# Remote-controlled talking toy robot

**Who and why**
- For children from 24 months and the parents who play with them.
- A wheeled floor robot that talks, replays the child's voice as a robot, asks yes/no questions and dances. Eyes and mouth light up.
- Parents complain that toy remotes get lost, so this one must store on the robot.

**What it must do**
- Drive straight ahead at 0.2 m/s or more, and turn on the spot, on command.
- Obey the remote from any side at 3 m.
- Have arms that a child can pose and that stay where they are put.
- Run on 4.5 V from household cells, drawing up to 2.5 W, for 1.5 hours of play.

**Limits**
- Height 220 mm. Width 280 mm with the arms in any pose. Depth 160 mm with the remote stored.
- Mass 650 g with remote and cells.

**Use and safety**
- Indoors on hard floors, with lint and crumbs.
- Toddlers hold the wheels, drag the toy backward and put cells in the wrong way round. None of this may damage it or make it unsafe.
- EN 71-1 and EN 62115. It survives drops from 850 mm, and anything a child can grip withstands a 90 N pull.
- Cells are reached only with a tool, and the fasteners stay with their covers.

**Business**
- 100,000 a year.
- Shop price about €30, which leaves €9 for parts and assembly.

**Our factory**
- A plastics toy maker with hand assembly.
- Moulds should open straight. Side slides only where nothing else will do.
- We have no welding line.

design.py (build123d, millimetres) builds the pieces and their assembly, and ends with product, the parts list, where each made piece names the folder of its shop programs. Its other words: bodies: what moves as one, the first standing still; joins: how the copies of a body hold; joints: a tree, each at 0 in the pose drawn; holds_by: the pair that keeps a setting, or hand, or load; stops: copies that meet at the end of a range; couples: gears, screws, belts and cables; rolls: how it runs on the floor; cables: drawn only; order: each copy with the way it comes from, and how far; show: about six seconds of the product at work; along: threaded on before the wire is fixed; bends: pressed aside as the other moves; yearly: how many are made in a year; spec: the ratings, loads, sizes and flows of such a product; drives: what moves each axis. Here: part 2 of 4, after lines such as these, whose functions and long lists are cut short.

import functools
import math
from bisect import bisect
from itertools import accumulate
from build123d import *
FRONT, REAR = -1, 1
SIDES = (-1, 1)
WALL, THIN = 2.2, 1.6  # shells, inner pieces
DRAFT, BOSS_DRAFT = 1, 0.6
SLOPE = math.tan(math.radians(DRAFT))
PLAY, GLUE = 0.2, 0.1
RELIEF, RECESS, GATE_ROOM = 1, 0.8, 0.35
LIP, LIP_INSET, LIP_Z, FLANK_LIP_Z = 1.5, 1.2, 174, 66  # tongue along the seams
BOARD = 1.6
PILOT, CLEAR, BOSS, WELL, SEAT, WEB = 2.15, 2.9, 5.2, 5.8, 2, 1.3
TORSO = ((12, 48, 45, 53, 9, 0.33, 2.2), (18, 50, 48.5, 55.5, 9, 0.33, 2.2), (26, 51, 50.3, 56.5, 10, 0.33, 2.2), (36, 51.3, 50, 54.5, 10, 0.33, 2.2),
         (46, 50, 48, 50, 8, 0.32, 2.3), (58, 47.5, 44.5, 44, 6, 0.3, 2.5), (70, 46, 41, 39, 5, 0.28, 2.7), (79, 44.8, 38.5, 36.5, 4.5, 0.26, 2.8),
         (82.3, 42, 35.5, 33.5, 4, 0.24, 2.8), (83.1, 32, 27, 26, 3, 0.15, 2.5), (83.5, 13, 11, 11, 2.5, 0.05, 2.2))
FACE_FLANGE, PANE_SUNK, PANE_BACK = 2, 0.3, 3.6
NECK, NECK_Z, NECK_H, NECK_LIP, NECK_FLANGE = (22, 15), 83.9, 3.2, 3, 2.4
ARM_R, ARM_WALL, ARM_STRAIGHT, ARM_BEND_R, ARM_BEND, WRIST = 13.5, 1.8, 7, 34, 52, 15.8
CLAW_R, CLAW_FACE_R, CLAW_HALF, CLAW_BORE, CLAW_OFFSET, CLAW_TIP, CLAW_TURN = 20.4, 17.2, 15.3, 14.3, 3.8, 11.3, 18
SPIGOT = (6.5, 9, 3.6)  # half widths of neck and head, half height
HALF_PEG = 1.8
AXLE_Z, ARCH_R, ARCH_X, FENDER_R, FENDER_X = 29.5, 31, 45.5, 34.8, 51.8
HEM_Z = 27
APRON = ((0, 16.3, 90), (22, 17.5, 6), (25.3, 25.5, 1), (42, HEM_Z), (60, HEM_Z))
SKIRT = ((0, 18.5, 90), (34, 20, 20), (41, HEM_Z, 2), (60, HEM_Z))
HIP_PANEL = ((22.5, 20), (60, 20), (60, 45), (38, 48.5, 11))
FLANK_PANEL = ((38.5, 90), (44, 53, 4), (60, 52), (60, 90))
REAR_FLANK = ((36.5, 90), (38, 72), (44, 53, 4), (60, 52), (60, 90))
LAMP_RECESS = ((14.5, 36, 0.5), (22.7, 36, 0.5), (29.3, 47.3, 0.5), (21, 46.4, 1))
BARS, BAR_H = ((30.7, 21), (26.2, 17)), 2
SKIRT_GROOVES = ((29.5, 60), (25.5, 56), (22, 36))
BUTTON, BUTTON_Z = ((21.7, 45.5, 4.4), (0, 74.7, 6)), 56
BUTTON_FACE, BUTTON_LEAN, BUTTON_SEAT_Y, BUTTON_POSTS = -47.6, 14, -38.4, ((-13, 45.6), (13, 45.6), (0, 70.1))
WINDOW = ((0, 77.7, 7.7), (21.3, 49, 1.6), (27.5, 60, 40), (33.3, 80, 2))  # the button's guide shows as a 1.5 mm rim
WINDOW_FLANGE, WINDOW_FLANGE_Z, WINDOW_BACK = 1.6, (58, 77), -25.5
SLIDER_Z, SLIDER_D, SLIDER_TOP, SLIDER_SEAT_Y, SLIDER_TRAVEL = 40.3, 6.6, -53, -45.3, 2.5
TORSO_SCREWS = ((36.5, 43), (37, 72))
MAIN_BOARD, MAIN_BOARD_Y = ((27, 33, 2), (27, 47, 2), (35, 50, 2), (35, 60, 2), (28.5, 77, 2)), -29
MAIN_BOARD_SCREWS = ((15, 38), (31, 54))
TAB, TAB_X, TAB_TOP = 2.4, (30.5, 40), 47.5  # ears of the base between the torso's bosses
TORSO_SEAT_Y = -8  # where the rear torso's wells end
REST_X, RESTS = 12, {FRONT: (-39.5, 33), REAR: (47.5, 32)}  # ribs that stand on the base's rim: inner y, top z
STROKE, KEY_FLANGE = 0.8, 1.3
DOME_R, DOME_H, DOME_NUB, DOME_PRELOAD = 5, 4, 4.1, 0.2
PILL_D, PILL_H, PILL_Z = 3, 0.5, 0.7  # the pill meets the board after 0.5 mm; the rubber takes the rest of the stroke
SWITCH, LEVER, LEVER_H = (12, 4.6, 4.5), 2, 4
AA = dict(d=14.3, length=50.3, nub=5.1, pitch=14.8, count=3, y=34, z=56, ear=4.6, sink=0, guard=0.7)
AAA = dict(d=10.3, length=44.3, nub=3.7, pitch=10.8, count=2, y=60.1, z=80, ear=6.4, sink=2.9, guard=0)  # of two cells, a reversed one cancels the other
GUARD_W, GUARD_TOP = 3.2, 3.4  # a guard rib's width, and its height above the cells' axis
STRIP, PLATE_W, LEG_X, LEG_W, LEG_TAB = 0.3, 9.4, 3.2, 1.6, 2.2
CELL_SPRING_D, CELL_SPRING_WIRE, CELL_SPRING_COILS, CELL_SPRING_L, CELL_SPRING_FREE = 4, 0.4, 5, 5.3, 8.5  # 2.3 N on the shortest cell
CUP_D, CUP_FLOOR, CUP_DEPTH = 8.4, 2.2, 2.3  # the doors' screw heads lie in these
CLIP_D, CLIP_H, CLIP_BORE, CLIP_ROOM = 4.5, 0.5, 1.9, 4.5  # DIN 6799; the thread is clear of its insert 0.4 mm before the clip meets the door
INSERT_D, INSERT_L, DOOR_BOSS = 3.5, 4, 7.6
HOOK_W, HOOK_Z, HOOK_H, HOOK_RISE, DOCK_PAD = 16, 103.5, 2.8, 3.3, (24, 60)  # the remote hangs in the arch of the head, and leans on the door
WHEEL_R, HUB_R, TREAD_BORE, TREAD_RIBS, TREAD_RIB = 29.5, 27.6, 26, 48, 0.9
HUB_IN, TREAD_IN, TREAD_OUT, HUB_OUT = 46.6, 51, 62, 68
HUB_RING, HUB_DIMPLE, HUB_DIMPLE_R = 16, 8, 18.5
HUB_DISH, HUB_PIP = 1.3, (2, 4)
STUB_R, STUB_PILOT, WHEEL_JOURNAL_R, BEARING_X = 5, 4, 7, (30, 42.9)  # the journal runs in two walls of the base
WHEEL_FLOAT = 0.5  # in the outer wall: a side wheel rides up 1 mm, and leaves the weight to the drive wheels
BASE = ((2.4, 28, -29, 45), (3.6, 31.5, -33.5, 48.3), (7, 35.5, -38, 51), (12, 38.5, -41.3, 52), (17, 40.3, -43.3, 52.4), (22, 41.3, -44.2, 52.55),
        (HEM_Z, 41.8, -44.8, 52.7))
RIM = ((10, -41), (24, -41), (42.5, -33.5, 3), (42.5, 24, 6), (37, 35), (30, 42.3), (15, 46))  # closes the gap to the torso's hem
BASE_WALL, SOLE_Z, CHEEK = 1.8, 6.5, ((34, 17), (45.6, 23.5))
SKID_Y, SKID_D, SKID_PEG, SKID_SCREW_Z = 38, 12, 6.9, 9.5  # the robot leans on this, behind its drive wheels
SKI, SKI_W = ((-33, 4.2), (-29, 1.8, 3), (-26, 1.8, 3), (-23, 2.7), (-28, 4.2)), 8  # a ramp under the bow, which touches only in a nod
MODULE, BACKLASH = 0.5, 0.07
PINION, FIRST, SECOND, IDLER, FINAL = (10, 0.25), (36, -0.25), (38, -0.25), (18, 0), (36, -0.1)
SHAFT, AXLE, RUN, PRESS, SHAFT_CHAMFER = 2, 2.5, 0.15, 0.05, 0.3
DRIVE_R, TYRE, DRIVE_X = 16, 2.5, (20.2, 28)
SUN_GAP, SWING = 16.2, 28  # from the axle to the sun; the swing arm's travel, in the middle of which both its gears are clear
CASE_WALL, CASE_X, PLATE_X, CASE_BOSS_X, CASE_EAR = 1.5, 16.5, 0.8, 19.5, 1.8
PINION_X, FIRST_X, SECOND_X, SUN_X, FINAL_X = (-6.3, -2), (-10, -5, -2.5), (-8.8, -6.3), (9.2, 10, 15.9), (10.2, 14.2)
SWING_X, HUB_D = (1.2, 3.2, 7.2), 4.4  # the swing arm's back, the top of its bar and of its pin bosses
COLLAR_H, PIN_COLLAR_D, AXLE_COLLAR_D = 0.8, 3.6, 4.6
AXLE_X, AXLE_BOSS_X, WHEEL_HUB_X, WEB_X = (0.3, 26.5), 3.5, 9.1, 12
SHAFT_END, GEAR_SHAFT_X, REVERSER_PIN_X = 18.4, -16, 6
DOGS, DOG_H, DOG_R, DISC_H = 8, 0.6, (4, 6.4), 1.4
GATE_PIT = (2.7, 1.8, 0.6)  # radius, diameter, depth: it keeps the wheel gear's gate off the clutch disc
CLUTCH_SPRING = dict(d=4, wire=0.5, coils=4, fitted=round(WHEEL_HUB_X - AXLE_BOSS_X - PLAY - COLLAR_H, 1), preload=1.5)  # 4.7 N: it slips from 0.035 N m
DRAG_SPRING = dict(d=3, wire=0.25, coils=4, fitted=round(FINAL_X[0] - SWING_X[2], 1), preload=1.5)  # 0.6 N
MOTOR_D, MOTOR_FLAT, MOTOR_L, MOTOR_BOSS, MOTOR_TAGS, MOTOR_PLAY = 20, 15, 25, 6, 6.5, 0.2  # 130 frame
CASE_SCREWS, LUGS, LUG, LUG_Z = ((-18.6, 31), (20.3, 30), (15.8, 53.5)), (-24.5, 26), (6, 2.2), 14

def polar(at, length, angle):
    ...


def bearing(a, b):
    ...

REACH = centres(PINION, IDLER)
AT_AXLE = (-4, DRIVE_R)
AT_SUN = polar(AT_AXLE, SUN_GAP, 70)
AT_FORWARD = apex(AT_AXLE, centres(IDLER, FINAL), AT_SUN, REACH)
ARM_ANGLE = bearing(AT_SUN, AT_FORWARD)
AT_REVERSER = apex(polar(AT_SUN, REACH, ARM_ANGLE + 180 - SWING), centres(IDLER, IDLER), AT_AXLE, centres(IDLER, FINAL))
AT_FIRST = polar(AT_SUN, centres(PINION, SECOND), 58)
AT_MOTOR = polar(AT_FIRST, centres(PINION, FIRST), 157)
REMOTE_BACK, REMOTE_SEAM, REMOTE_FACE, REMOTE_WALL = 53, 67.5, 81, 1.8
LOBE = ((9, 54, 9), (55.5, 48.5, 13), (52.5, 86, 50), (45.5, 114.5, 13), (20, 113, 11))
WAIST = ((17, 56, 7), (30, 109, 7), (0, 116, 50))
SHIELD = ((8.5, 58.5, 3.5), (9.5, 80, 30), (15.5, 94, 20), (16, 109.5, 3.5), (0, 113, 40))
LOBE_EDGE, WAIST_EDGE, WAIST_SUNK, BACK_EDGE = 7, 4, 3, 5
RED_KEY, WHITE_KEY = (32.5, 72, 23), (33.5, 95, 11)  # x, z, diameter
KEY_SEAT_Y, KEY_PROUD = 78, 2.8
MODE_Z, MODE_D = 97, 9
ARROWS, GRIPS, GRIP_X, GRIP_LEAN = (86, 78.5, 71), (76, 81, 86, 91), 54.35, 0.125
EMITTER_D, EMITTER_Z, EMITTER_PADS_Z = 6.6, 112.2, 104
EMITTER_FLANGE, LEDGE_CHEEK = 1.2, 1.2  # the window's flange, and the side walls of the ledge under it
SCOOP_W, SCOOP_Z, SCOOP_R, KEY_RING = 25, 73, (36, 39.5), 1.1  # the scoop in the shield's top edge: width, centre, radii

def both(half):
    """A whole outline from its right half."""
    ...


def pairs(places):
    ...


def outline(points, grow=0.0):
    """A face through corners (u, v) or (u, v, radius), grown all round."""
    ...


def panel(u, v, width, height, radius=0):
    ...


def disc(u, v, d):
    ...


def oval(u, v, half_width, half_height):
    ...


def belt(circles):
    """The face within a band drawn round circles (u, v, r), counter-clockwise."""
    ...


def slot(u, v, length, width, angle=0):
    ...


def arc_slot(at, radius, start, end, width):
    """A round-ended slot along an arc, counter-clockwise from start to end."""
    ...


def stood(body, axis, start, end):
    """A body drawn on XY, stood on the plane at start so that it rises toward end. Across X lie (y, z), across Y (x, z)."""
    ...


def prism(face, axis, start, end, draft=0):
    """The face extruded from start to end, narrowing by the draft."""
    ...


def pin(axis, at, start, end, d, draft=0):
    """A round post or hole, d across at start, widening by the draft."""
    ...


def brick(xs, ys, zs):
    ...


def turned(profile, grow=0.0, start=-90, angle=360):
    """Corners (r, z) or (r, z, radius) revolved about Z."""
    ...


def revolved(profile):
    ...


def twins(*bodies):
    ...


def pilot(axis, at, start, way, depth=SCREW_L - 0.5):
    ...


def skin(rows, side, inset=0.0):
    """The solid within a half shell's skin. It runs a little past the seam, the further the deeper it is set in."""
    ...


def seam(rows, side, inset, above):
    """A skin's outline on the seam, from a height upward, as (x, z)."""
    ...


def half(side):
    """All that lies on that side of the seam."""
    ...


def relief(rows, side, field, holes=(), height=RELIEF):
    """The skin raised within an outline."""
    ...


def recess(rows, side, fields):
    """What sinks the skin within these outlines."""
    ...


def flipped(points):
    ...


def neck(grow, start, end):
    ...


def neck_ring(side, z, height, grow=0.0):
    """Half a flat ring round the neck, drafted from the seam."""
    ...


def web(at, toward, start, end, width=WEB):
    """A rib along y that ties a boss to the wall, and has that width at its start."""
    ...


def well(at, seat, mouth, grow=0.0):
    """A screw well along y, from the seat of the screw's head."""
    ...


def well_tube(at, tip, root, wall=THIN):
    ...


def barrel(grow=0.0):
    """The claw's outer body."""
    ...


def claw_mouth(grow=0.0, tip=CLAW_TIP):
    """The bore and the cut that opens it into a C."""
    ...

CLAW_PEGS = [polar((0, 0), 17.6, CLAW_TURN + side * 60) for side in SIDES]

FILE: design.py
def claw_half(side):
    reach = CLAW_R + ARM_WALL + 2 * GLUE  # to the back of the arm's end wall
    spigot = [(2 - CLAW_R, SPIGOT[0]), *((-math.sqrt(reach ** 2 - y ** 2), y) for y in SPIGOT[:2]), (-reach - 1, SPIGOT[1])]
    with BuildPart() as room:
        add(barrel(-ARM_WALL))
        add(claw_mouth(ARM_WALL, 7), mode=Mode.SUBTRACT)
    with BuildPart() as claw:
        add(barrel())
        add(prism(outline(spigot + [(x, -y) for x, y in reversed(spigot)]), "Z", -1, SPIGOT[2], BOSS_DRAFT))
        split(bisect_by=Plane.XY, keep=Keep.TOP)
        add(claw_mouth(), mode=Mode.SUBTRACT)
        add(room.part, mode=Mode.SUBTRACT)
        if side > 0:
            add([pin("Z", at, 0, -1.8, HALF_PEG) for at in CLAW_PEGS])
        else:
            add([pin("Z", at, 0, 5, HALF_PEG + GLUE, -BOSS_DRAFT) for at in CLAW_PEGS], mode=Mode.SUBTRACT)
            mirror(about=Plane.XY, mode=Mode.REPLACE)
    return claw.part


@functools.cache
def make_claw_peg_half():
    return claw_half(1)


@functools.cache
def make_claw_socket_half():
    return claw_half(-1)


# ---------------------------------------------------------------- cell bays, for robot and remote

def bay_half_length(cell):
    return (cell["length"] + CELL_SPRING_L) / 2 + STRIP


def bay_half_height(cell):
    return cell["count"] * cell["pitch"] / 2 + 0.2


def bay_levels(cell):
    return [cell["z"] + (k - (cell["count"] - 1) / 2) * cell["pitch"] for k in range(cell["count"])]


def bay_y(cell, out):
    """y of the bay's floor and of the door's inner face; out is the way that the door faces."""
    return cell["y"] - out * cell["d"] / 2, cell["y"] + out * (cell["d"] / 2 + PLAY)


def bay_outline(cell, grow=0.0):
    return panel(0, cell["z"], 2 * (bay_half_length(cell) + grow), 2 * (bay_half_height(cell) + grow), 0.3 + max(grow, 0))


def door_screws(cell):
    return pairs([(bay_half_length(cell) + cell["ear"], cell["z"])])


def cup_y(cell, out):
    """y of the foot of a door's screw cups, and of the seat of the screws' heads."""
    foot = bay_y(cell, out)[1] - out * cell["sink"]
    return foot, foot + out * CUP_FLOOR


def door_outline(cell, grow=0.0):
    x, z, r = bay_half_length(cell) + 1.3, bay_half_height(cell) + 1.3, CUP_D / 2 + 0.3
    ear, low, high = door_screws(cell)[1][0] + r, cell["z"] - r, cell["z"] + r
    return outline(both([(x, cell["z"] - z, 1.5), (x, low), (ear, low, 4), (ear, high, 4), (x, high), (x, cell["z"] + z, 1.5)]), grow)


def door_cups(cell, out):
    """The cups, and the holes in them."""
    foot, seat = cup_y(cell, out)
    ends = (seat + out * CUP_DEPTH, foot) if cell["sink"] else (foot, seat + out * CUP_DEPTH)
    cups = [pin("Y", at, *ends, CUP_D, -BOSS_DRAFT) for at in door_screws(cell)]
    return cups, [hole for at in door_screws(cell) for hole in (well(at, seat, seat + out * 12), pin("Y", at, foot - out, seat, CLEAR))]


DOOR_GRIP = CLIP_ROOM + INSERT_L + 0.4


def bay_walls(cell, out, far):
    """What a bay takes from the room in its shell."""
    (floor, door), foot = bay_y(cell, out), cup_y(cell, out)[0]
    return [prism(bay_outline(cell, THIN + 0.4), "Y", far, floor - out * THIN, 0.6),
            prism(door_outline(cell, THIN + 0.6), "Y", far, door - out * THIN, 0.6),
            *(prism(slot(x - math.copysign(1.5, x), z, DOOR_BOSS + 3, DOOR_BOSS), "Y", door, foot - out * (DOOR_GRIP + 1.2), BOSS_DRAFT)
              for x, z in door_screws(cell)),
            *(pin("Y", at, foot - out * (THIN + 0.2), door, CUP_D + 2 * THIN, BOSS_DRAFT) for at in door_screws(cell) if cell["sink"])]


def guard_ribs(cell, out):
    """A ramped rib on either side of each plus contact. A cell's nub passes between them; the flat end of a reversed cell stays off the plate."""
    root, top, end = bay_y(cell, out)[0] - out * PLAY, cell["y"] + out * GUARD_TOP, bay_half_length(cell)
    height, offset = STRIP + cell["guard"], (PLATE_W + GUARD_W) / 2 + PLAY
    ramp = prism(outline([(end - 2, root), (end + 2, root), (end + 2, top + out * 2), (end - 2, top - out * 2)]), "Z", 0, 100)
    ribs = [(k, (prism(panel(end, z + way * offset, 2 * height, GUARD_W), "Y", root, top + out * 2, BOSS_DRAFT) & ramp).solid())
            for k, z in enumerate(bay_levels(cell)) for way in SIDES]
    return [rib.mirror(Plane.YZ) if k % 2 else rib for k, rib in ribs]


def bay_pocket(cell, out, far):
    """The bay with its saddles and guard ribs, the door's recess, the slots for the contacts' legs and the holes for the screws."""
    (floor, door), end = bay_y(cell, out), bay_half_length(cell)
    levels, foot = bay_levels(cell), cup_y(cell, out)[0]
    with BuildPart() as pocket:
        add(prism(bay_outline(cell, abs(door - floor) * math.tan(math.radians(0.6))), "Y", door, floor, 0.6))
        add([prism(outline([(floor - out, z - 3.4), (floor + out * 1.8, z - 0.6), (floor + out * 1.8, z + 0.6), (floor - out, z + 3.4)]), "X", -16,
                   16) for z in [(a + b) / 2 for a, b in zip(levels, levels[1:])]], mode=Mode.SUBTRACT)
        if cell["guard"]:
            add(guard_ribs(cell, out), mode=Mode.SUBTRACT)
        add(prism(door_outline(cell, PLAY + abs(far - door) * math.tan(math.radians(0.6))), "Y", far, door, 0.6))
        add([brick((side * (end - 0.8), side * end), (floor + out * 0.5, floor - out * (THIN + 0.3)),
                   (z + way * LEG_X - LEG_W / 2 - PLAY, z + way * LEG_X + LEG_W / 2 + PLAY)) for side in SIDES for way in SIDES for z in levels])
        for at in door_screws(cell):
            add([pin("Y", at, foot, door + out, CUP_D + 2 * PLAY), pin("Y", at, foot - out * CLIP_ROOM, foot, CLIP_D + 2 * PLAY, BOSS_DRAFT),
                 pin("Y", at, foot, foot - out * DOOR_GRIP, INSERT_D - PRESS)])
    return pocket.part


def nail_notch(cell, out, far):
    """Over the door; it also takes the stub of the door's gate."""
    return prism(panel(0, door_outline(cell).bounding_box().max.Y, 8, 1.7, 0.5), "Y", far, bay_y(cell, out)[1], BOSS_DRAFT)


def contact_sizes(cell):
    """y of the plate's top and bottom edges and of the back of the bay's floor, from the cell's axis."""
    return cell["d"] / 2 - 0.5, -cell["d"] / 2, -cell["d"] / 2 - THIN


def leg_root(cell):
    """y where the fold of a leg begins."""
    return contact_sizes(cell)[2] + STRIP - 0.05


def leg_places(cell, cells):
    return [(k - (cells - 1) / 2) * cell["pitch"] + side * LEG_X for k in range(cells) for side in SIDES]


def contact_blank(cell, cells, foot):
    """The outline of a plate for one cell or two, with its legs ending at foot. A bridge is notched where it straddles a guard rib."""
    top, bottom, _ = contact_sizes(cell)
    end, r = ((cells - 1) * cell["pitch"] + PLATE_W) / 2, LEG_W / 2
    legs = [corner for x in leg_places(cell, cells) for corner in ((x - r, bottom), (x - r, foot), (x + r, foot), (x + r, bottom))]
    gap = (cell["pitch"] - PLATE_W) / 2
    notch = both([(-gap, bottom), (-gap, GUARD_TOP + 2 * PLAY)]) if cells > 1 and cell["guard"] else []
    return [(-end, top), (-end, bottom), *legs[:4 * cells], *notch, *legs[4 * cells:], (end, bottom), (end, top)]


def contact(cell, cells):
    """Its legs are folded over behind the bay's floor, and take the leads."""
    root = leg_root(cell)
    with BuildPart() as part:
        extrude(outline(contact_blank(cell, cells, root)), STRIP)
        for x in leg_places(cell, cells):
            with BuildSketch(Plane.YZ.offset(x)):
                with BuildLine():
                    inner, outer = (CenterArc((root, 2 * STRIP), r, -90, -90) for r in (STRIP, 2 * STRIP))
                    Polyline(inner @ 1, inner @ 1 + (0, LEG_TAB), outer @ 1 + (0, LEG_TAB), outer @ 1)
                    Line(inner @ 0, outer @ 0)
                make_face()
            extrude(amount=LEG_W / 2, both=True)
    return part.part


def coil(d, wire, length):
    with BuildPart() as spring:
        with BuildSketch():
            Circle(d / 2)
            Circle(d / 2 - wire, mode=Mode.SUBTRACT)
        extrude(amount=length)
    return spring.part


def make_cell_spring():
    return coil(CELL_SPRING_D, CELL_SPRING_WIRE, CELL_SPRING_L)


def make_aa_contact():
    return contact(AA, 1)


def make_aa_bridge():
    return contact(AA, 2)


def make_aaa_contact():
    return contact(AAA, 1)


def make_aaa_bridge():
    return contact(AAA, 2)


# ---------------------------------------------------------------- torso

def wheel_well(side, radius, x, draft):
    """A drum about the side wheels' axis, outward from a wall at x that is drafted from the seam."""
    wedge = outline([(x - 2 * draft, -side * 2), (70, -side * 2), (70, side * 70), (x + 70 * draft, side * 70)])
    return (pin("X", (0, AXLE_Z), x - 3, 69, 2 * radius).rotate(Axis((0, 0, AXLE_Z), (1, 0, 0)), 90 + side * 90)
            & prism(wedge, "Z", -20, 120)).solid()


def fenders(side):
    profile = [(0, 30), (FENDER_R + 1.2, 30), (FENDER_R - 0.6, FENDER_X - 0.3, 2), (ARCH_R - 2, FENDER_X), (0, FENDER_X)]
    return twins(Plane.YZ.shift_origin((0, 0, AXLE_Z)) * turned(profile, start=90 + 90 * side))


def torso_room(side):
    inside = ARCH_X - WALL
    with BuildPart() as room:
        add(skin(TORSO, side, WALL))
        add(twins(pin("X", (0, AXLE_Z), 50, 30, 2 * (FENDER_R - WALL - 0.4), 3).rotate(Axis((0, 0, AXLE_Z), (1, 0, 0)), 90 + side * 90)))
        add(prism(outline(both([(inside, -side * 2), (inside - 70 * SLOPE, side * 70)])), "Z", -20, 120), mode=Mode.INTERSECT)
    return room.part


def above_hem(side, grow=0.0, draft=BOSS_DRAFT):
    return prism(outline(both([*(APRON if side == FRONT else SKIRT), (60, 100)]), grow), "Y", 0, side * 70, draft)


def torso_blank(side, sunk):
    """A torso half before it is hollowed: skin, fenders, wheel arches and hem."""
    with BuildPart() as part:
        add(skin(TORSO, side))
        add(half(side), mode=Mode.INTERSECT)
        add(recess(TORSO, side, sunk), mode=Mode.SUBTRACT)
        add([body & half(side) for body in fenders(side)])
        add(twins(wheel_well(side, ARCH_R, ARCH_X, SLOPE)), mode=Mode.SUBTRACT)
        add(above_hem(side), mode=Mode.INTERSECT)
    return part.part


def torso_collar(side):
    """It lies between the flanges of the head's neck. The head stands on its pads, whose free ends take the gate."""
    return [neck_ring(side, NECK_Z - NECK_H / 2, NECK_H - GLUE, 0.5),
            *twins(brick((NECK[0] + 0.5, NECK[0] + 9.5), (0, side * 2.5), (NECK_Z - 1.8, NECK_Z - GLUE / 2)))]


def torso_ports(grow=0.0):
    """Openings on the torso's seam, for the head's neck and the necks of the stub axles."""
    width = 2 * (STUB_R + 1.5 * PLAY + grow)
    return [neck(PLAY / 2 + grow, 78, 95), *twins(prism(slot(0, AXLE_Z - 1.5, width + 2 * (WHEEL_FLOAT + 1.6), width, 90), "X", 40, 47))]


def rests(side):
    """They keep the torso from nodding on the base's ears."""
    y, top = RESTS[side]
    return twins(prism(panel(REST_X, (HEM_Z + GLUE + top) / 2, THIN, top - HEM_Z - GLUE), "Y", side * 58, y, BOSS_DRAFT))


def button_line(grow=0.0):
    return outline(both(BUTTON), grow)


def window_line(grow=0.0):
    return outline(both(WINDOW), grow)


def window_head(grow):
    """The top of the window's opening, under the chin, with room for the stub of the window's gate."""
    x, top, r = WINDOW[-1]
    return outline(both([(x - 1.4, top - 5), (x, top + GATE_ROOM, r)]), grow)


def window_way(grow=0.0):
    """A shallow channel in the roof, along which the window goes in."""
    return prism(window_head(0.35 + grow), "Y", 2, WINDOW_BACK - 0.3, BOSS_DRAFT)


def slider_slot(z, d, grow=0.0):
    return slot(0, z, d + 2 * (SLIDER_TRAVEL + grow), d + 2 * (PLAY + grow))


@functools.cache
def make_torso_front():
    tips = (TORSO_SEAT_Y - TAB, TORSO_SEAT_Y)
    with BuildPart() as room:
        add(torso_room(FRONT))
        add(twins(*(pin("Y", at, tip, -60, BOSS, BOSS_DRAFT) for at, tip in zip(TORSO_SCREWS, tips)), web(TORSO_SCREWS[1], 10, tips[1] - 0.5, -45)),
            mode=Mode.SUBTRACT)
        add([pin("Y", at, MAIN_BOARD_Y, -60, BOSS, BOSS_DRAFT) for at in pairs(MAIN_BOARD_SCREWS)] + rests(FRONT), mode=Mode.SUBTRACT)
        add([prism(button_line(1.85), "Y", -52, BUTTON_SEAT_Y, DRAFT), prism(panel(0, SLIDER_Z, 17, 9.5, 2), "Y", SLIDER_SEAT_Y, -52)],
            mode=Mode.SUBTRACT)
    with BuildPart() as shell:
        add(torso_blank(FRONT, [outline(way) for points in (HIP_PANEL, FLANK_PANEL, LAMP_RECESS) for way in (points, flipped(points))]))
        add([relief(TORSO, FRONT, slot(0, z, length, BAR_H)) for z, length in BARS])
        add(prism(seam(TORSO, FRONT, LIP_INSET, FLANK_LIP_Z) - panel(0, 88, 120, 20), "Y", 0, LIP))
        add(room.part, mode=Mode.SUBTRACT)
        add(torso_collar(FRONT))
        add([prism(button_line(PLAY + 0.25), "Y", -52, BUTTON_SEAT_Y + 1, DRAFT), prism(window_line(), "Y", WINDOW_BACK, -60), window_way(),
             prism(window_head(0.3), "Y", -48, WINDOW_BACK, BOSS_DRAFT), prism(slider_slot(SLIDER_Z, SLIDER_D, 0.14), "Y", -53, -44, DRAFT),
             *torso_ports()], mode=Mode.SUBTRACT)
        add(twins(*(pilot("Y", at, tip, -1, depth) for at, tip, depth in zip(TORSO_SCREWS, tips, (24, 15))))
            + [pilot("Y", at, MAIN_BOARD_Y, -1, depth) for spot, depth in zip(MAIN_BOARD_SCREWS, (15, 7.5)) for at in pairs([spot])],
            mode=Mode.SUBTRACT)
    return shell.part


AA_FLOOR, AA_DOOR = bay_y(AA, REAR)
DOOR_FACE = AA_DOOR + THIN


def door_frame(inset=0.0, end=DOOR_FACE):
    """It stands out where the torso is too shallow for the bay."""
    return prism(door_outline(AA, THIN + 0.5 - inset), "Y", 18, end, 0.6)


@functools.cache
def make_torso_rear():
    screws, seat = pairs(TORSO_SCREWS), TORSO_SEAT_Y + SEAT
    with BuildPart() as room:
        add([torso_room(REAR), door_frame(THIN, AA_DOOR - 1)])
        add([well_tube(at, TORSO_SEAT_Y, 60) for at in screws] + bay_walls(AA, REAR, 60) + rests(REAR), mode=Mode.SUBTRACT)
        add(prism(bay_outline(AA, THIN + 0.35).translate((0, 4)), "Y", 60, AA_FLOOR - THIN, 0.6) & brick((-40, 40), (20, 60), (AA["z"] + 20, 90)),
            mode=Mode.SUBTRACT)  # ties the bay to the roof
    with BuildPart() as shell:
        add(torso_blank(REAR, [outline(REAR_FLANK), outline(flipped(REAR_FLANK)), *(slot(0, z, length, 1) for z, length in SKIRT_GROOVES)]))
        add(door_frame())
        add(prism(seam(TORSO, REAR, LIP_INSET - 0.15, FLANK_LIP_Z - 0.5) - panel(0, 88.5, 120, 20), "Y", 0, LIP + PLAY)
            - prism(seam(TORSO, REAR, WALL + 1.1, FLANK_LIP_Z - 1), "Y", -1, 3), mode=Mode.SUBTRACT)
        add(room.part, mode=Mode.SUBTRACT)
        add(torso_collar(REAR) + [well_tube(at, TORSO_SEAT_Y, 5) for at in screws])
        add([bay_pocket(AA, REAR, 60), nail_notch(AA, REAR, 52), *torso_ports()], mode=Mode.SUBTRACT)
        add([hole for at in screws for hole in (well(at, seat, 60), pin("Y", at, TORSO_SEAT_Y, seat, CLEAR))], mode=Mode.SUBTRACT)
    return shell.part


@functools.cache
def make_battery_door():
    """It follows the torso's skin, and has two pads on which the remote leans."""
    cups, holes = door_cups(AA, REAR)
    with BuildPart() as bulge:
        add(prism(door_outline(AA), "Y", AA_DOOR, 60, 0.6))
        add(skin(TORSO, REAR), mode=Mode.INTERSECT)
    with BuildPart() as hollow:
        add(prism(bay_outline(AA, -0.3), "Y", AA_DOOR - 1, 60, DRAFT))
        add(skin(TORSO, REAR, THIN + 0.2), mode=Mode.INTERSECT)
        add([prism(panel(side * 12, AA["z"], 1.4, 60), "Y", 60, AA_DOOR - 2, 0.5) for side in SIDES], mode=Mode.SUBTRACT)
        add(brick((-40, 40), (30, 60), (56, 90)), mode=Mode.SUBTRACT)
    with BuildPart() as door:
        add(prism(door_outline(AA, -0.03), "Y", AA_DOOR, DOOR_FACE))
        add(bulge.part)
        add(hollow.part, mode=Mode.SUBTRACT)
        add([prism(slot(*at, 8, 2.2, 90), "Y", DOOR_FACE - 0.5, REMOTE_BACK, DRAFT) for at in pairs([DOCK_PAD])])
        add([*cups, prism(panel(0, AA["z"] + 1.2, 2 * door_screws(AA)[1][0], THIN), "Y", DOOR_FACE - 0.5, DOOR_FACE + 2.6, DRAFT)])
        add(holes, mode=Mode.SUBTRACT)
    return door.part

@functools.cache
def make_chest_window():
    with BuildPart() as flange:
        add(prism(window_line(WINDOW_FLANGE), "Y", -26, -60))
        add(prism(outline(both([(40, WINDOW_FLANGE_Z[0]), (31, WINDOW_FLANGE_Z[1])])), "Y", -25, -61), mode=Mode.INTERSECT)
        add(prism(button_line(2.1), "Y", -25, -61), mode=Mode.SUBTRACT)
        add(skin(TORSO, FRONT, WALL + GLUE), mode=Mode.INTERSECT)
    with BuildPart() as hollow:
        add(prism(window_line(-1.4), "Y", -24, -50, BOSS_DRAFT))
        add(skin(TORSO, FRONT, PANE_SUNK + THIN), mode=Mode.INTERSECT)
    with BuildPart() as pane:
        add(prism(window_line(-GLUE / 2), "Y", WINDOW_BACK - GLUE, -50, BOSS_DRAFT))
        add(skin(TORSO, FRONT, PANE_SUNK), mode=Mode.INTERSECT)
        add(flange.part)
        add(skin(TORSO, FRONT, PANE_BACK), mode=Mode.SUBTRACT)
        add(hollow.part, mode=Mode.SUBTRACT)
    return pane.part


def button_body(inset=0.0):
    lean = Plane((0, BUTTON_FACE + inset, BUTTON_Z), x_dir=(1, 0, 0),
                 z_dir=(0, -math.cos(math.radians(BUTTON_LEAN)), math.sin(math.radians(BUTTON_LEAN))))
    with BuildPart() as part:
        add(prism(button_line(-inset), "Y", BUTTON_SEAT_Y + KEY_FLANGE + inset / 10, -54, DRAFT))
        split(bisect_by=lean, keep=Keep.BOTTOM)
        fillet(part.faces().filter_by(lambda f: f.normal_at().dot(lean.z_dir) > 0.999).edges(), 2.2 - inset)
    return part.part


@functools.cache
def make_chest_button():
    back = BUTTON_SEAT_Y + KEY_FLANGE
    with BuildPart() as button:
        add(button_body())
        add(prism(button_line(1.5), "Y", BUTTON_SEAT_Y, back))
        add(button_body(THIN), mode=Mode.SUBTRACT)
        add(pin("Y", (0, BUTTON_Z), MAIN_BOARD_Y - DOME_H, BUTTON_FACE + 0.8, 3.4, BOSS_DRAFT))
        add([pin("Y", at, MAIN_BOARD_Y - STROKE, back, 2, DRAFT) for at in BUTTON_POSTS])
    return button.part


def slider(d, height, reach):
    """A knob of that height over its plate, with a socket that reaches down over the switch's lever."""
    with BuildPart() as part:
        add(turned([(0, 0), (d / 2, 0), (d / 2 - height * SLOPE, height, d / 4), (0, height)]))
        add(prism(panel(0, 0, d + 4 * SLIDER_TRAVEL + 1, d, 1), "Z", 0, -1.2))
        add(pin("Z", (0, 0), -1.2, -reach, 5.2, -BOSS_DRAFT))
        add(prism(panel(0, 0, LEVER, LEVER), "Z", -reach, height - 2.5, BOSS_DRAFT), mode=Mode.SUBTRACT)
    return part.part


def make_power_slider():
    return slider(SLIDER_D, SLIDER_SEAT_Y + GLUE - SLIDER_TOP, MAIN_BOARD_Y - SWITCH[2] - GLUE - SLIDER_SEAT_Y - GLUE)


def dome_vent(grow=0.0):
    return brick((-DOME_R - 1, -2), (-0.5 - grow, 0.5 + grow), (-1, 0.3 + grow))


def make_key_dome():
    """A silicone dome, pegged to its board and moulded onto its carbon pill. The key presses it a little at rest."""
    top, r = DOME_H + DOME_PRELOAD, PILL_D / 2
    with BuildPart() as dome:
        add(turned([(3.1, 0), (DOME_R, 0), (DOME_R, 1), (3.5, 1), (2.2, 2.9), (2.2, top), (0, top), (0, PILL_Z + PILL_H), (r, PILL_Z + PILL_H),
                    (r + 0.1, 2.6), (3.1, 0.5)]))
        add(dome_vent(), mode=Mode.SUBTRACT)
        add([pin("Z", (0, side * DOME_NUB), 0, -BOARD, 1.3) for side in SIDES])
    return dome.part


# ---------------------------------------------------------------- side wheels and base

@functools.cache
def make_outer_hub():
    """z runs outward from the robot's middle, as in all pieces of the side wheel."""
    plate = HUB_IN + THIN
    profile = [(0, HUB_OUT), (HUB_RING - 0.6, HUB_OUT - 0.3), (HUB_RING - 0.4, HUB_OUT - 1.1), (HUB_RING + 0.8, HUB_OUT - 1.1),
               (HUB_RING + 1, HUB_OUT - 0.4), (HUB_R - 0.8, HUB_OUT - 1.2, 4), (HUB_R - 0.02, TREAD_OUT + 0.8), (HUB_R, TREAD_OUT),
               (TREAD_BORE, TREAD_OUT), (TREAD_BORE - 0.12, TREAD_IN), (TREAD_BORE - 1.5, TREAD_IN), (TREAD_BORE - 1.8, HUB_OUT - 3.1, 2),
               (BOSS / 2 + 0.2, HUB_OUT - 2.5), (BOSS / 2, plate), (0, plate)]
    with BuildPart() as hub:
        add(turned(profile))
        add(pilot("Z", (0, 0), plate, 1, 17.3), mode=Mode.SUBTRACT)
        with BuildSketch(Plane.XY.offset(HUB_OUT - 1.4)):
            with PolarLocations(HUB_DIMPLE_R, 3, 90):
                Circle(HUB_DIMPLE / 2)
        extrude(amount=2, mode=Mode.SUBTRACT)
        with BuildSketch(Plane.XY.offset(HUB_OUT - 1.4)):
            with PolarLocations(HUB_DIMPLE_R + (HUB_DIMPLE - HUB_PIP[1]) / 2 + 0.3, 3, 90):
                Rectangle(*HUB_PIP[::-1])
        extrude(amount=0.45)
    return hub.part


@functools.cache
def make_inner_hub():
    """It is dished, to stay clear of the torso as the wheel rides up."""
    boss, back = ARCH_X + 0.3, HUB_IN + HUB_DISH
    with BuildPart() as hub:
        add(turned([(STUB_PILOT + 0.05, HUB_IN), (STUB_R + PLAY, HUB_IN), (STUB_R + 0.3, boss), (WHEEL_JOURNAL_R, boss), (WHEEL_JOURNAL_R + 0.5, HUB_IN),
                    (HUB_R - 0.5, back, 2), (HUB_R, TREAD_IN), (TREAD_BORE - 1.6, TREAD_IN), (TREAD_BORE - 1.7, TREAD_IN + 1.5),
                    (TREAD_BORE - 2.8, TREAD_IN + 1.5), (TREAD_BORE - 3, back + THIN, 0.5), (WHEEL_JOURNAL_R, HUB_IN + THIN),
                    (STUB_PILOT + 0.05, HUB_IN + THIN)]))
    return hub.part


@functools.cache
def make_tread():
    width, step = TREAD_OUT - TREAD_IN, 360 / TREAD_RIBS
    ribs = [polar((0, 0), r, (k + part) * step - 90) for k in range(TREAD_RIBS)
            for r, part in ((WHEEL_R - TREAD_RIB, -0.38), (WHEEL_R, -0.28), (WHEEL_R, 0.28), (WHEEL_R - TREAD_RIB, 0.38))]
    with BuildPart() as tread:
        add(prism(outline(ribs), "Z", TREAD_OUT, TREAD_IN, 0.6))
        add(pin("Z", (0, 0), TREAD_IN, TREAD_IN + width, 2 * TREAD_BORE - 0.24, 0.6), mode=Mode.SUBTRACT)
    return tread.part


def make_stub_axle():
    """A hollow journal, whose shoulder lies behind the torso's wall."""
    back, shoulder, seat, r = BEARING_X[0] - 0.8, BEARING_X[1], HUB_IN, WHEEL_JOURNAL_R
    with BuildPart() as axle:
        add(turned([(r - THIN, back), (r - 0.6, back), (r - 0.12, back + 0.5), (r, shoulder), (STUB_R, shoulder), (STUB_R - 0.05, seat),
                    (STUB_PILOT, seat), (STUB_PILOT, seat + THIN - 0.3), (STUB_PILOT - 0.3, seat + THIN), (CLEAR / 2, seat + THIN), (CLEAR / 2, seat),
                    (WELL / 2 - 0.2, seat), (WELL / 2 - 0.1, shoulder - 2), (r - THIN - 0.15, shoulder - 2)]))
    return axle.part


def bowl(rows, inset=0.0):
    return Solid.make_loft([Plane((0, (front + rear) / 2, z), x_dir=(0, 1, 0), z_dir=(0, 0, 1)) * oval(0, 0, (rear - front) / 2 - inset,
            w - inset).outer_wire() for z, w, front, rear in rows])


def base_room(inset):
    """The room in the bowl and its cheeks."""
    rows = []
    for k, (z, w, front, rear) in enumerate(BASE):
        up, inward = inset * max(0, 1 - k / 3), inset * min(1, 0.4 + k / 3)  # the wall stands up from the floor
        rows.append((z + up + (0.5 if z == HEM_Z else 0), w - inward, front + inward, rear - inward))
    with BuildPart() as room:
        add(bowl(rows))
        add(cheeks(inset))
    return room.part


def cheeks(inset=0.0):
    (x0, r0), (x1, r1) = CHEEK
    cone = Plane.YZ.shift_origin((0, 0, AXLE_Z)) * turned([(0, x0 - inset), (r0 - inset * 1.7, x0 - inset), (r1 + 1 - inset * 1.15, x1 + 1.8),
                                                           (0, x1 + 1.8)], start=90)
    return twins((cone & prism(outline([(30, 0), (x1 - inset - 0.6, 0), (x1 - inset, HEM_Z + inset), (30, HEM_Z + inset)]), "Y", -30, 30)).solid())


def wheel_slots(grow=0.0):
    return twins(prism(panel(sum(DRIVE_X) / 2, AT_AXLE[0], DRIVE_X[1] - DRIVE_X[0] + 1.6 + 2 * grow, 29 + 2 * grow, 1), "Z", 0, 12))


FLOOR_Z = BASE[0][0]
TAB_Y = TORSO_SEAT_Y - TAB / 2
BEARING_W = WHEEL_JOURNAL_R + PLAY + BASE_WALL


def bearing_wall(x, root):
    """A round-topped wall that stands from x to root, and thickens downward."""
    top, way = AXLE_Z + WHEEL_FLOAT + BEARING_W, math.copysign(1, root - x)
    side = outline(both([(BEARING_W + 0.4, 3), (BEARING_W, top, BEARING_W - 0.5)]))
    return (prism(side, "X", 25, 50) & prism(outline([(x - way * 0.3, 3), (root + way * 0.3, 3), (root, top), (x, top)]), "Y", -15, 15)).solid()


def wheel_bores(end=50):
    """Round in the inner wall, and higher in the outer one."""
    d = 2 * WHEEL_JOURNAL_R + PLAY
    return [pin("X", (0, AXLE_Z), BEARING_X[0] - 1, end, d - 0.1),
            prism(slot(0, AXLE_Z + WHEEL_FLOAT / 2, d + 0.1 + WHEEL_FLOAT, d + 0.1, 90), "X", BEARING_X[1] - BASE_WALL - 0.5, end)]


def cheek_channel(grow=0.0):
    """The journal comes in through this."""
    w, x = WHEEL_JOURNAL_R + 2 * PLAY + grow, BEARING_X[1] - grow
    return prism(outline([(x, -w), (50, -w), (50, w), (x, w)]), "Z", HEM_Z, 0, -BOSS_DRAFT)


@functools.cache
def make_base():
    tab = outline(both([(TAB / 2 + 0.33, 4), (TAB / 2 - 0.1, TAB_TOP)])).translate((TAB_Y, 0))
    tab_side = outline([(TAB_X[0] - 0.1, 3), (TAB_X[1] + 1.7, 3), (TAB_X[1] + 1.3, TAB_TOP - 0.1, 4), (TAB_X[0] + 1, TAB_TOP - 0.1, 3)])
    walls = twins((prism(tab, "X", 25, 45) & prism(tab_side, "Y", TAB_Y - 3, TAB_Y + 3)).solid(),
                  bearing_wall(BEARING_X[0], BEARING_X[0] + BASE_WALL), bearing_wall(BEARING_X[1] - 0.15, BEARING_X[1] - BASE_WALL - 0.15))
    with BuildPart() as step:
        add(brick((-50, 50), (-60, 60), (0, SOLE_Z)))
        add(bowl(BASE, RECESS), mode=Mode.SUBTRACT)
    with BuildPart() as room:
        add(base_room(BASE_WALL + 0.2))
        add([*walls, *twins(prism(panel(BEARING_X[1] + 1, 0, 4, 2 * BEARING_W), "Z", HEM_Z + 1, 3, -BOSS_DRAFT))], mode=Mode.SUBTRACT)
        add([*(pin("Z", (0, y), LUG_Z, 0, BOSS, BOSS_DRAFT) for y in LUGS), pin("Z", (0, SKID_Y), SKID_SCREW_Z, 0, BOSS + 2.4, DRAFT)],
            mode=Mode.SUBTRACT)
    with BuildPart() as base:
        add(bowl(BASE))
        add(step.part, mode=Mode.SUBTRACT)
        add([*cheeks(), prism(outline(both(RIM)), "Z", HEM_Z, HEM_Z - BASE_WALL, DRAFT), prism(outline(SKI), "X", -SKI_W / 2, SKI_W / 2)])
        add(room.part, mode=Mode.SUBTRACT)
        add([wall & brick((-50, 50), (-15, 15), (HEM_Z - 3, 60)) for wall in walls])
        add([*wheel_slots(), *twins(cheek_channel(), *wheel_bores())], mode=Mode.SUBTRACT)
        add([pin("Y", at, TAB_Y - 3, TAB_Y + 3, CLEAR) for at in pairs(TORSO_SCREWS[:1])] + [pilot("Z", (0, y), LUG_Z, -1, 9.5) for y in LUGS],
            mode=Mode.SUBTRACT)
        add([pin("Z", (0, SKID_Y), SKID_PEG + PLAY, 0, BOSS + GLUE, BOSS_DRAFT), pin("Z", (0, SKID_Y), 0, LUG_Z - 1, CLEAR)], mode=Mode.SUBTRACT)
    return base.part


def make_skid():
    """A ramped glide whose peg is screwed into the base from inside, so that no child can prise it out."""
    with BuildPart() as skid:
        add(turned([(0, 0), (SKID_D / 4, 0, 3), (SKID_D / 2, FLOOR_Z - 0.6), (SKID_D / 2, FLOOR_Z), (BOSS / 2, FLOOR_Z), (BOSS / 2 - 0.05, SKID_PEG),
                    (0, SKID_PEG)]))
        add(pilot("Z", (0, 0), SKID_PEG, -1, SKID_PEG - 1), mode=Mode.SUBTRACT)
    return skid.part


# ---------------------------------------------------------------- gearbox

def teeth(gear):
    """An involute outline, 20 degrees, with its first tooth on x."""
    count, shift = gear
    pressure, pitch = math.radians(20), MODULE * count / 2
    base, root, tip = pitch * math.cos(pressure), pitch - MODULE * (1.25 - shift), pitch + MODULE * (1 + shift)
    roll = lambda angle: math.tan(angle) - angle
    width = lambda r: math.degrees((math.pi / 2 + 2 * shift * math.tan(pressure)) / count - BACKLASH / 2 / pitch + roll(pressure)
                                   - roll(math.acos(min(base / r, 1))))
    start, edges = max(base, root), []
    for k in range(count):
        at = lambda r, way, tooth=k: polar((0, 0), r, 360 * tooth / count + way * width(r))
        flank = (start, (start + tip) / 2, tip)
        edges += [Edge.make_line(at(root, -1), at(start, -1))] if start > root else []
        edges += [Edge.make_three_point_arc(*(at(r, -1) for r in flank)), Edge.make_line(at(tip, -1), at(tip, 1)),
                  Edge.make_three_point_arc(*(at(r, 1) for r in flank[::-1]))]
        edges += [Edge.make_line(at(start, 1), at(root, 1))] if start > root else []
        edges.append(Edge.make_line(at(root, 1), at(root, -1, k + 1)))
    return Face(Wire(edges))


def bore(d, start, end, lead_in=0.3):
    """A shaft's hole, with a lead-in at its start."""
    way = math.copysign(1, end - start)
    return turned([(0, start), (d / 2 + lead_in, start), (d / 2, start + way * lead_in), (d / 2, end), (0, end)])


def funnel(at, start, end, d):
    """A bore along x whose wide mouth finds its shaft as the case is closed."""
    return stood(bore(d, 0, abs(end - start), 0.5).translate((*at, 0)), "X", start, end)


def dogs():
    """A ring of ramped teeth that stand inward from the wheel gear's outer face."""
    tooth = outline([(-1, 0.2), (1, 0.2), (1, 0), (1 - DOG_H, -DOG_H), (DOG_H - 1, -DOG_H), (-1, 0)])
    return [prism(tooth, "X", DOG_R[0], DOG_R[1] - 0.2).translate((0, 0, FINAL_X[1])).rotate(Axis.Z, k * 360 / DOGS) for k in range(DOGS)]


def make_motor_pinion():
    with BuildPart() as gear:
        add(prism(teeth(PINION), "Z", *PINION_X))
        add(bore(SHAFT - PRESS, *PINION_X[::-1]), mode=Mode.SUBTRACT)
    return gear.part


def make_first_gear():
    with BuildPart() as gear:
        add(prism(teeth(PINION), "Z", *FIRST_X[:2]))
        add(prism(teeth(FIRST), "Z", *FIRST_X[1:]))
        add(bore(SHAFT + RUN, FIRST_X[0], 0), mode=Mode.SUBTRACT)
    return gear.part


def make_second_gear():
    """Its pinion drives the left idler."""
    with BuildPart() as gear:
        add(prism(teeth(PINION), "Z", -SUN_X[2], SECOND_X[0]))
        add(prism(teeth(SECOND), "Z", *SECOND_X))
        add(bore(SHAFT - PRESS, SECOND_X[1], -SUN_X[2]), mode=Mode.SUBTRACT)
    return gear.part


def make_sun_pinion():
    with BuildPart() as gear:
        add(prism(teeth(PINION), "Z", *SUN_X[1:]))
        add(pin("Z", (0, 0), *SUN_X[:2], HUB_D))
        add(bore(SHAFT - PRESS, SUN_X[0], SUN_X[2]), mode=Mode.SUBTRACT)
    return gear.part


def make_idler():
    """The same gear is the left idler, both gears of the swing arm and the reversing gear."""
    with BuildPart() as gear:
        add(prism(teeth(IDLER), "Z", *FINAL_X))
        add(bore(SHAFT + RUN, *FINAL_X), mode=Mode.SUBTRACT)
    return gear.part


def make_wheel_gear():
    """It runs free on its axle, and the spring presses its notches onto the dogs of the clutch disc."""
    with BuildPart() as gear:
        add(prism(teeth(FINAL), "Z", *FINAL_X))
        add(turned([(0, FINAL_X[0]), (6.9, FINAL_X[0]), (6.8, WEB_X), (0, WEB_X)]), mode=Mode.SUBTRACT)
        add(pin("Z", (0, 0), WHEEL_HUB_X, WEB_X, 5.2, BOSS_DRAFT))
        add([*dogs(), bore(AXLE + RUN, WHEEL_HUB_X, FINAL_X[1])], mode=Mode.SUBTRACT)
        add(pin("Z", (GATE_PIT[0], 0), FINAL_X[1], FINAL_X[1] - GATE_PIT[2], GATE_PIT[1]), mode=Mode.SUBTRACT)
    return gear.part


def make_clutch_disc():
    """Each drive wheel has its own, so that the gears are spared however the wheels are held or pushed."""
    with BuildPart() as plate:
        add([pin("Z", (0, 0), FINAL_X[1], FINAL_X[1] + DISC_H, 2 * DOG_R[1]), pin("Z", (0, 0), FINAL_X[1], CASE_X - PLAY, 5.6)])
        add(dogs())
        add(bore(AXLE - PRESS, FINAL_X[1], CASE_X), mode=Mode.SUBTRACT)
    return plate.part


def make_swing_arm():
    """The springs brake its two gears, so the sun carries it along: one gear onto the wheel gear to run forward, the other onto the reversing gear to spin."""
    back, bar, top = SWING_X
    ends = [(side * REACH, 0) for side in SIDES]
    with BuildPart() as arm:
        add(prism(slot(0, 0, 2 * REACH + HUB_D + 0.4, HUB_D + 0.4), "Z", back, bar))
        add(prism(panel(0, 0, 2 * REACH, THIN), "Z", bar, top - 1, BOSS_DRAFT))
        add([pin("Z", (0, 0), SUN_X[0] - PLAY, bar, HUB_D, BOSS_DRAFT), *(pin("Z", at, top, bar, HUB_D, BOSS_DRAFT) for at in ends)])
        add([bore(SHAFT + RUN, back, SUN_X[0]), *(bore(SHAFT - PRESS, top, back).translate(at) for at in ends)], mode=Mode.SUBTRACT)
    return arm.part


def case_line(grow=0.0):
    return belt([(*at, r + grow) for at, r in ((AT_AXLE, 10.1), (AT_REVERSER, 5.8), (AT_FIRST, 10.1), (AT_MOTOR, 10.8))])


def case_ears(start, end, draft=0):
    return [prism(belt([(*at, 2.9), (*polar(at, 5.5, bearing(at, AT_SUN)), 2.9)]), "X", start, end, draft) for at in CASE_SCREWS]


def motor_line(grow=0.0):
    return (disc(*AT_MOTOR, MOTOR_D + 2 * grow) & panel(*AT_MOTOR, 30, MOTOR_FLAT + 2 * grow)).face()


def case_cup(way, inset=0.0):
    start = PLATE_X - inset
    return prism(case_line(CASE_WALL - inset), "X", way * start, way * (CASE_X + CASE_WALL - inset), BOSS_DRAFT)


MOTOR_END, SUN_SEAT_X = PLATE_X + MOTOR_L, SUN_X[2] + PLAY


@functools.cache
def make_left_case():
    """It lies open side up while the whole train is stacked into it."""
    idler_seat, first_seat = -FINAL_X[1] - PLAY, FIRST_X[0] - PLAY
    with BuildPart() as case:
        add([case_cup(-1), *case_ears(-PLATE_X, -PLATE_X - 7.5, DRAFT)])
        add(case_cup(-1, CASE_WALL), mode=Mode.SUBTRACT)
        add([pin("X", at, -CASE_X, -CASE_BOSS_X - (at == AT_AXLE) * 2 * PLAY, 5.4) for at in (AT_AXLE, AT_SUN, AT_FORWARD)])
        add([pin("X", at, seat, -CASE_X, 5, BOSS_DRAFT) for at, seat in ((AT_FIRST, first_seat), (AT_FORWARD, idler_seat), (AT_SUN, -SUN_SEAT_X))])
        add([funnel(AT_AXLE, -CASE_X, -21, AXLE + RUN), funnel(AT_SUN, -SUN_SEAT_X, -SHAFT_END - PLAY, SHAFT + RUN),
             funnel(AT_FORWARD, idler_seat, -21, SHAFT - PRESS), funnel(AT_FIRST, first_seat, GEAR_SHAFT_X, SHAFT - PRESS)], mode=Mode.SUBTRACT)
        add([pilot("X", at, -PLATE_X, -1, 8) for at in CASE_SCREWS], mode=Mode.SUBTRACT)
    return case.part


def swing_slots():
    """The pin of the gear that is in mesh stops against the end of its slot, at the working depth."""
    spare, over = math.degrees(PLAY / REACH), 3
    return [arc_slot(AT_SUN, REACH, start, end, SHAFT + 2 * PLAY)
            for start, end in ((ARM_ANGLE - SWING - over, ARM_ANGLE - spare), (ARM_ANGLE + 180 - SWING + spare, ARM_ANGLE + 180 + over))]


@functools.cache
def make_right_case():
    seats = ((AT_SUN, SUN_SEAT_X), (AT_REVERSER, FINAL_X[1] + PLAY))
    with BuildPart() as case:
        add([case_cup(1), *case_ears(PLATE_X, PLATE_X + CASE_EAR)])
        add(prism(motor_line(CASE_WALL + 0.3), "X", CASE_X, MOTOR_END + MOTOR_PLAY + CASE_WALL, BOSS_DRAFT))
        add([case_cup(1, CASE_WALL), prism(motor_line(0.2), "X", CASE_X - 1, MOTOR_END + MOTOR_PLAY, BOSS_DRAFT),
             prism(motor_line(0.7), "X", CASE_X, CASE_X + 0.6, 45)], mode=Mode.SUBTRACT)
        add([pin("X", at, CASE_X, CASE_BOSS_X + (at == AT_AXLE) * 2 * PLAY, 5.4) for at in (AT_AXLE, AT_SUN, AT_REVERSER)])
        add([pin("X", at, seat, CASE_X, 5) for at, seat in seats])
        add([funnel(AT_AXLE, CASE_X, 21, AXLE + RUN), *(prism(way, "X", 15, 20) for way in swing_slots()),
             *(funnel(at, seat, SHAFT_END + PLAY, SHAFT + RUN) for at, seat in seats)], mode=Mode.SUBTRACT)
        add([prism(slot(*AT_MOTOR, 17, 10.4), "X", MOTOR_END - 1, MOTOR_END + 3), *(pin("X", at, 0, 3, CLEAR) for at in CASE_SCREWS)],
            mode=Mode.SUBTRACT)
    return case.part


@functools.cache
def make_inner_plate():
    boss = FIRST_X[2] + PLAY
    with BuildPart() as plate:
        add([prism(case_line(CASE_WALL), "X", -PLATE_X, PLATE_X), *case_ears(-PLATE_X, PLATE_X)])
        add([prism(case_line(-0.1), "X", way * PLATE_X, way * (PLATE_X + 1)) - prism(case_line(-1.1), "X", -3, 3)
             - prism(panel(*AT_MOTOR, MOTOR_D + 4, MOTOR_FLAT + 0.6), "X", 0, 3) for way in SIDES])
        for y, root in zip(LUGS, (AT_AXLE[0] - 10.5, AT_REVERSER[0] - 3)):  # lugs for the base's bosses
            way = math.copysign(1, y)
            add([brick((-PLATE_X, PLATE_X), (root, y - way * 3), (LUG_Z, LUG_Z + 10 + 3 * way)),
                 brick((-LUG[0] / 2, LUG[0] / 2), (y - way * 5.5, y + way * 3), (LUG_Z, LUG_Z + LUG[1]))])
        add([pin("X", AT_AXLE, way * AXLE_BOSS_X, 0, 5.6, BOSS_DRAFT) for way in SIDES])
        add([pin("X", AT_SUN, boss, SWING_X[0] - PLAY, HUB_D + 0.2), pin("X", AT_FIRST, boss, 0, 5),
             pin("X", AT_REVERSER, FINAL_X[0] - PLAY, 0, 5, BOSS_DRAFT)])
        add([prism(panel(AT_MOTOR[0], AT_MOTOR[1] + side * (MOTOR_FLAT + 1.3) / 2, 7, 1.3), "X", PLATE_X, PLATE_X + 4, BOSS_DRAFT)
             for side in SIDES])  # they grip the motor's flats
        add([funnel(AT_AXLE, way * AXLE_BOSS_X, 0, AXLE + RUN) for way in SIDES], mode=Mode.SUBTRACT)
        add([funnel(AT_REVERSER, FINAL_X[0] - PLAY, REVERSER_PIN_X, SHAFT - PRESS), pin("X", AT_REVERSER, REVERSER_PIN_X - 1.2, -2, SHAFT, DRAFT),
             funnel(AT_SUN, boss, 2, SHAFT + 2 * PLAY), funnel(AT_FIRST, boss, 2, SHAFT + GLUE), pin("X", AT_MOTOR, -2, 2, MOTOR_BOSS + GLUE)],
            mode=Mode.SUBTRACT)
        add([pin("X", at, -2, 2, CLEAR) for at in CASE_SCREWS] + [pin("Z", (0, y), LUG_Z, LUG_Z + LUG[1], CLEAR) for y in LUGS], mode=Mode.SUBTRACT)
    return plate.part


def shaft_line(d, start, end, collar_d=0, collar_at=0):
    """The corners (r, z) of a chamfered shaft, with a collar that rises from collar_at; at the start it is a head."""
    r, c = d / 2, SHAFT_CHAMFER
    collar = [(r, collar_at), (collar_d / 2, collar_at), (collar_d / 2, collar_at + COLLAR_H), (r, collar_at + COLLAR_H)] if collar_d else []
    foot = collar[1:] if collar_d and collar_at == start else [(r - c, start), (r, start + c), *collar]
    return [(0, start), *foot, (r, end - c), (r - c, end), (0, end)]


IDLER_HEAD_X = FINAL_X[0] - PLAY - COLLAR_H
CROSS_SHAFT = shaft_line(SHAFT, -SHAFT_END, SHAFT_END)
IDLER_PIN = shaft_line(SHAFT, IDLER_HEAD_X, CASE_BOSS_X, PIN_COLLAR_D, IDLER_HEAD_X)
SWING_PIN = shaft_line(SHAFT, SWING_X[0] + 1, SHAFT_END, PIN_COLLAR_D, FINAL_X[1])
DRIVE_AXLE = shaft_line(AXLE, *AXLE_X, AXLE_COLLAR_D, AXLE_BOSS_X + PLAY)


def rod(d, length):
    return revolved(shaft_line(d, 0, length))


def make_cross_shaft():
    return revolved(CROSS_SHAFT)


def make_idler_pin():
    return revolved(IDLER_PIN)


def make_swing_pin():
    return revolved(SWING_PIN)


def make_drive_axle():
    return revolved(DRIVE_AXLE)


def make_clutch_spring():
    return coil(*(CLUTCH_SPRING[size] for size in ("d", "wire", "fitted")))


def make_drag_spring():
    return coil(*(DRAG_SPRING[size] for size in ("d", "wire", "fitted")))


def make_drive_wheel():
    (inner, outer), rim = DRIVE_X, DRIVE_R - TYRE
    with BuildPart() as wheel:
        add(turned([(0, outer), (rim + 1.2, outer), (rim + 1.2, outer - 1.2), (rim, outer - 1.2), (rim - 0.07, inner), (rim - 1.4, inner),
                    (rim - 1.5, outer - 1.5), (2.7, outer - 1.5), (2.6, inner), (0, inner)]))
        add(bore(AXLE - PRESS, inner, AXLE_X[1]), mode=Mode.SUBTRACT)
    return wheel.part


def make_drive_tyre():
    inner, outer = DRIVE_X[0], DRIVE_X[1] - 1.2
    with BuildPart() as tyre:
        add(turned([(DRIVE_R - TYRE - 0.4, inner), (DRIVE_R, inner, 1), (DRIVE_R, outer, 1), (DRIVE_R - TYRE - 0.35, outer)]))
    return tyre.part


# ---------------------------------------------------------------- remote

def pillow(points, face_y, edge, inset=0.0):
    """A lobe from the remote's seam to a face with a round edge; with an inset, the room in it."""
    way = math.copysign(1, face_y - REMOTE_SEAM)
    with BuildPart() as part:
        add(prism(outline(points, -inset), "Y", REMOTE_SEAM - way * inset / 2, face_y - way * inset, 2))
        if edge > inset:
            fillet(part.faces().sort_by(Axis.Y)[-1 if way > 0 else 0].edges(), edge - inset)
    return part.part


def remote_body(side, inset=0.0):
    if side == REAR:
        bodies = [pillow(both(WAIST), REMOTE_FACE - WAIST_SUNK, WAIST_EDGE, inset), *twins(pillow(LOBE, REMOTE_FACE, LOBE_EDGE, inset)),
                  pillow(both(SHIELD), REMOTE_FACE, 2, inset)]
    else:
        bodies = [pillow(both(WAIST), REMOTE_BACK, BACK_EDGE - 1, inset), *twins(pillow(LOBE, REMOTE_BACK, BACK_EDGE, inset))]
    with BuildPart() as part:
        for body in bodies:
            add(body)
        if side == REAR:
            add(scoop(inset), mode=Mode.SUBTRACT)
    return part.part


def remote_lip(inset, start, end):
    with BuildPart() as part:
        add([prism(outline(points, -inset), "Y", start, end) for points in (both(WAIST), LOBE, flipped(LOBE))])
    return part.part


def emitter_seat(grow=0.0):
    return pin("Z", (0, REMOTE_SEAM), 108, 120, EMITTER_D + 2 * grow)


def emitter_ledge(side):
    """A channel under the top wall. The window's flange lies on it, so that a knock cannot drive the window in."""
    x, z, top = EMITTER_D / 2 + EMITTER_FLANGE + PLAY, EMITTER_Z - EMITTER_FLANGE - GLUE, EMITTER_Z + REMOTE_WALL
    channel = outline(both([(x, z, 0.4), (x, top), (x + LEDGE_CHEEK, top), (x + LEDGE_CHEEK, z - THIN, 1)]))
    return prism(channel, "Y", REMOTE_SEAM + side * GLUE, REMOTE_FACE if side == REAR else REMOTE_BACK, -BOSS_DRAFT)


def scoop(grow=0.0):
    """It slopes from the shield's face down to the waist."""
    (inner, outer), floor = SCOOP_R, REMOTE_FACE - WAIST_SUNK - grow
    cone = turned([(inner - grow, REMOTE_FACE + 2), (inner - grow, REMOTE_FACE - grow), (outer - grow / 2, floor), (outer + 8, floor),
                   (outer + 8, REMOTE_FACE + 2)], start=-150, angle=120)
    return Plane((0, 0, SCOOP_Z), x_dir=(1, 0, 0), z_dir=(0, 1, 0)) * cone & brick((-SCOOP_W / 2 - grow, SCOOP_W / 2 + grow), (70, 90), (100, 130))


def grips(side):
    return twins(*(pin("Y", (GRIP_X - (z - GRIPS[0]) * GRIP_LEAN, z), REMOTE_SEAM - side * 2, REMOTE_SEAM + side * 14, 2.9, DRAFT) for z in GRIPS))


def lip_gaps(grow=0.0):
    """The lip stops short of the grips."""
    return twins(brick((45, 60), (REMOTE_SEAM - 3, REMOTE_SEAM + 3), (GRIPS[0] - 3 - grow, GRIPS[-1] + 3 + grow)))


KEYS = [(side * x, z, d) for x, z, d in (RED_KEY, WHITE_KEY) for side in SIDES]


def key_holes(grow=0.0):
    return [pin("Y", (x, z), KEY_SEAT_Y - 1, 90, d + 2 * (PLAY + grow))
            for x, z, d in KEYS] + [prism(slider_slot(MODE_Z, MODE_D, grow), "Y", KEY_SEAT_Y - 1, 90)]
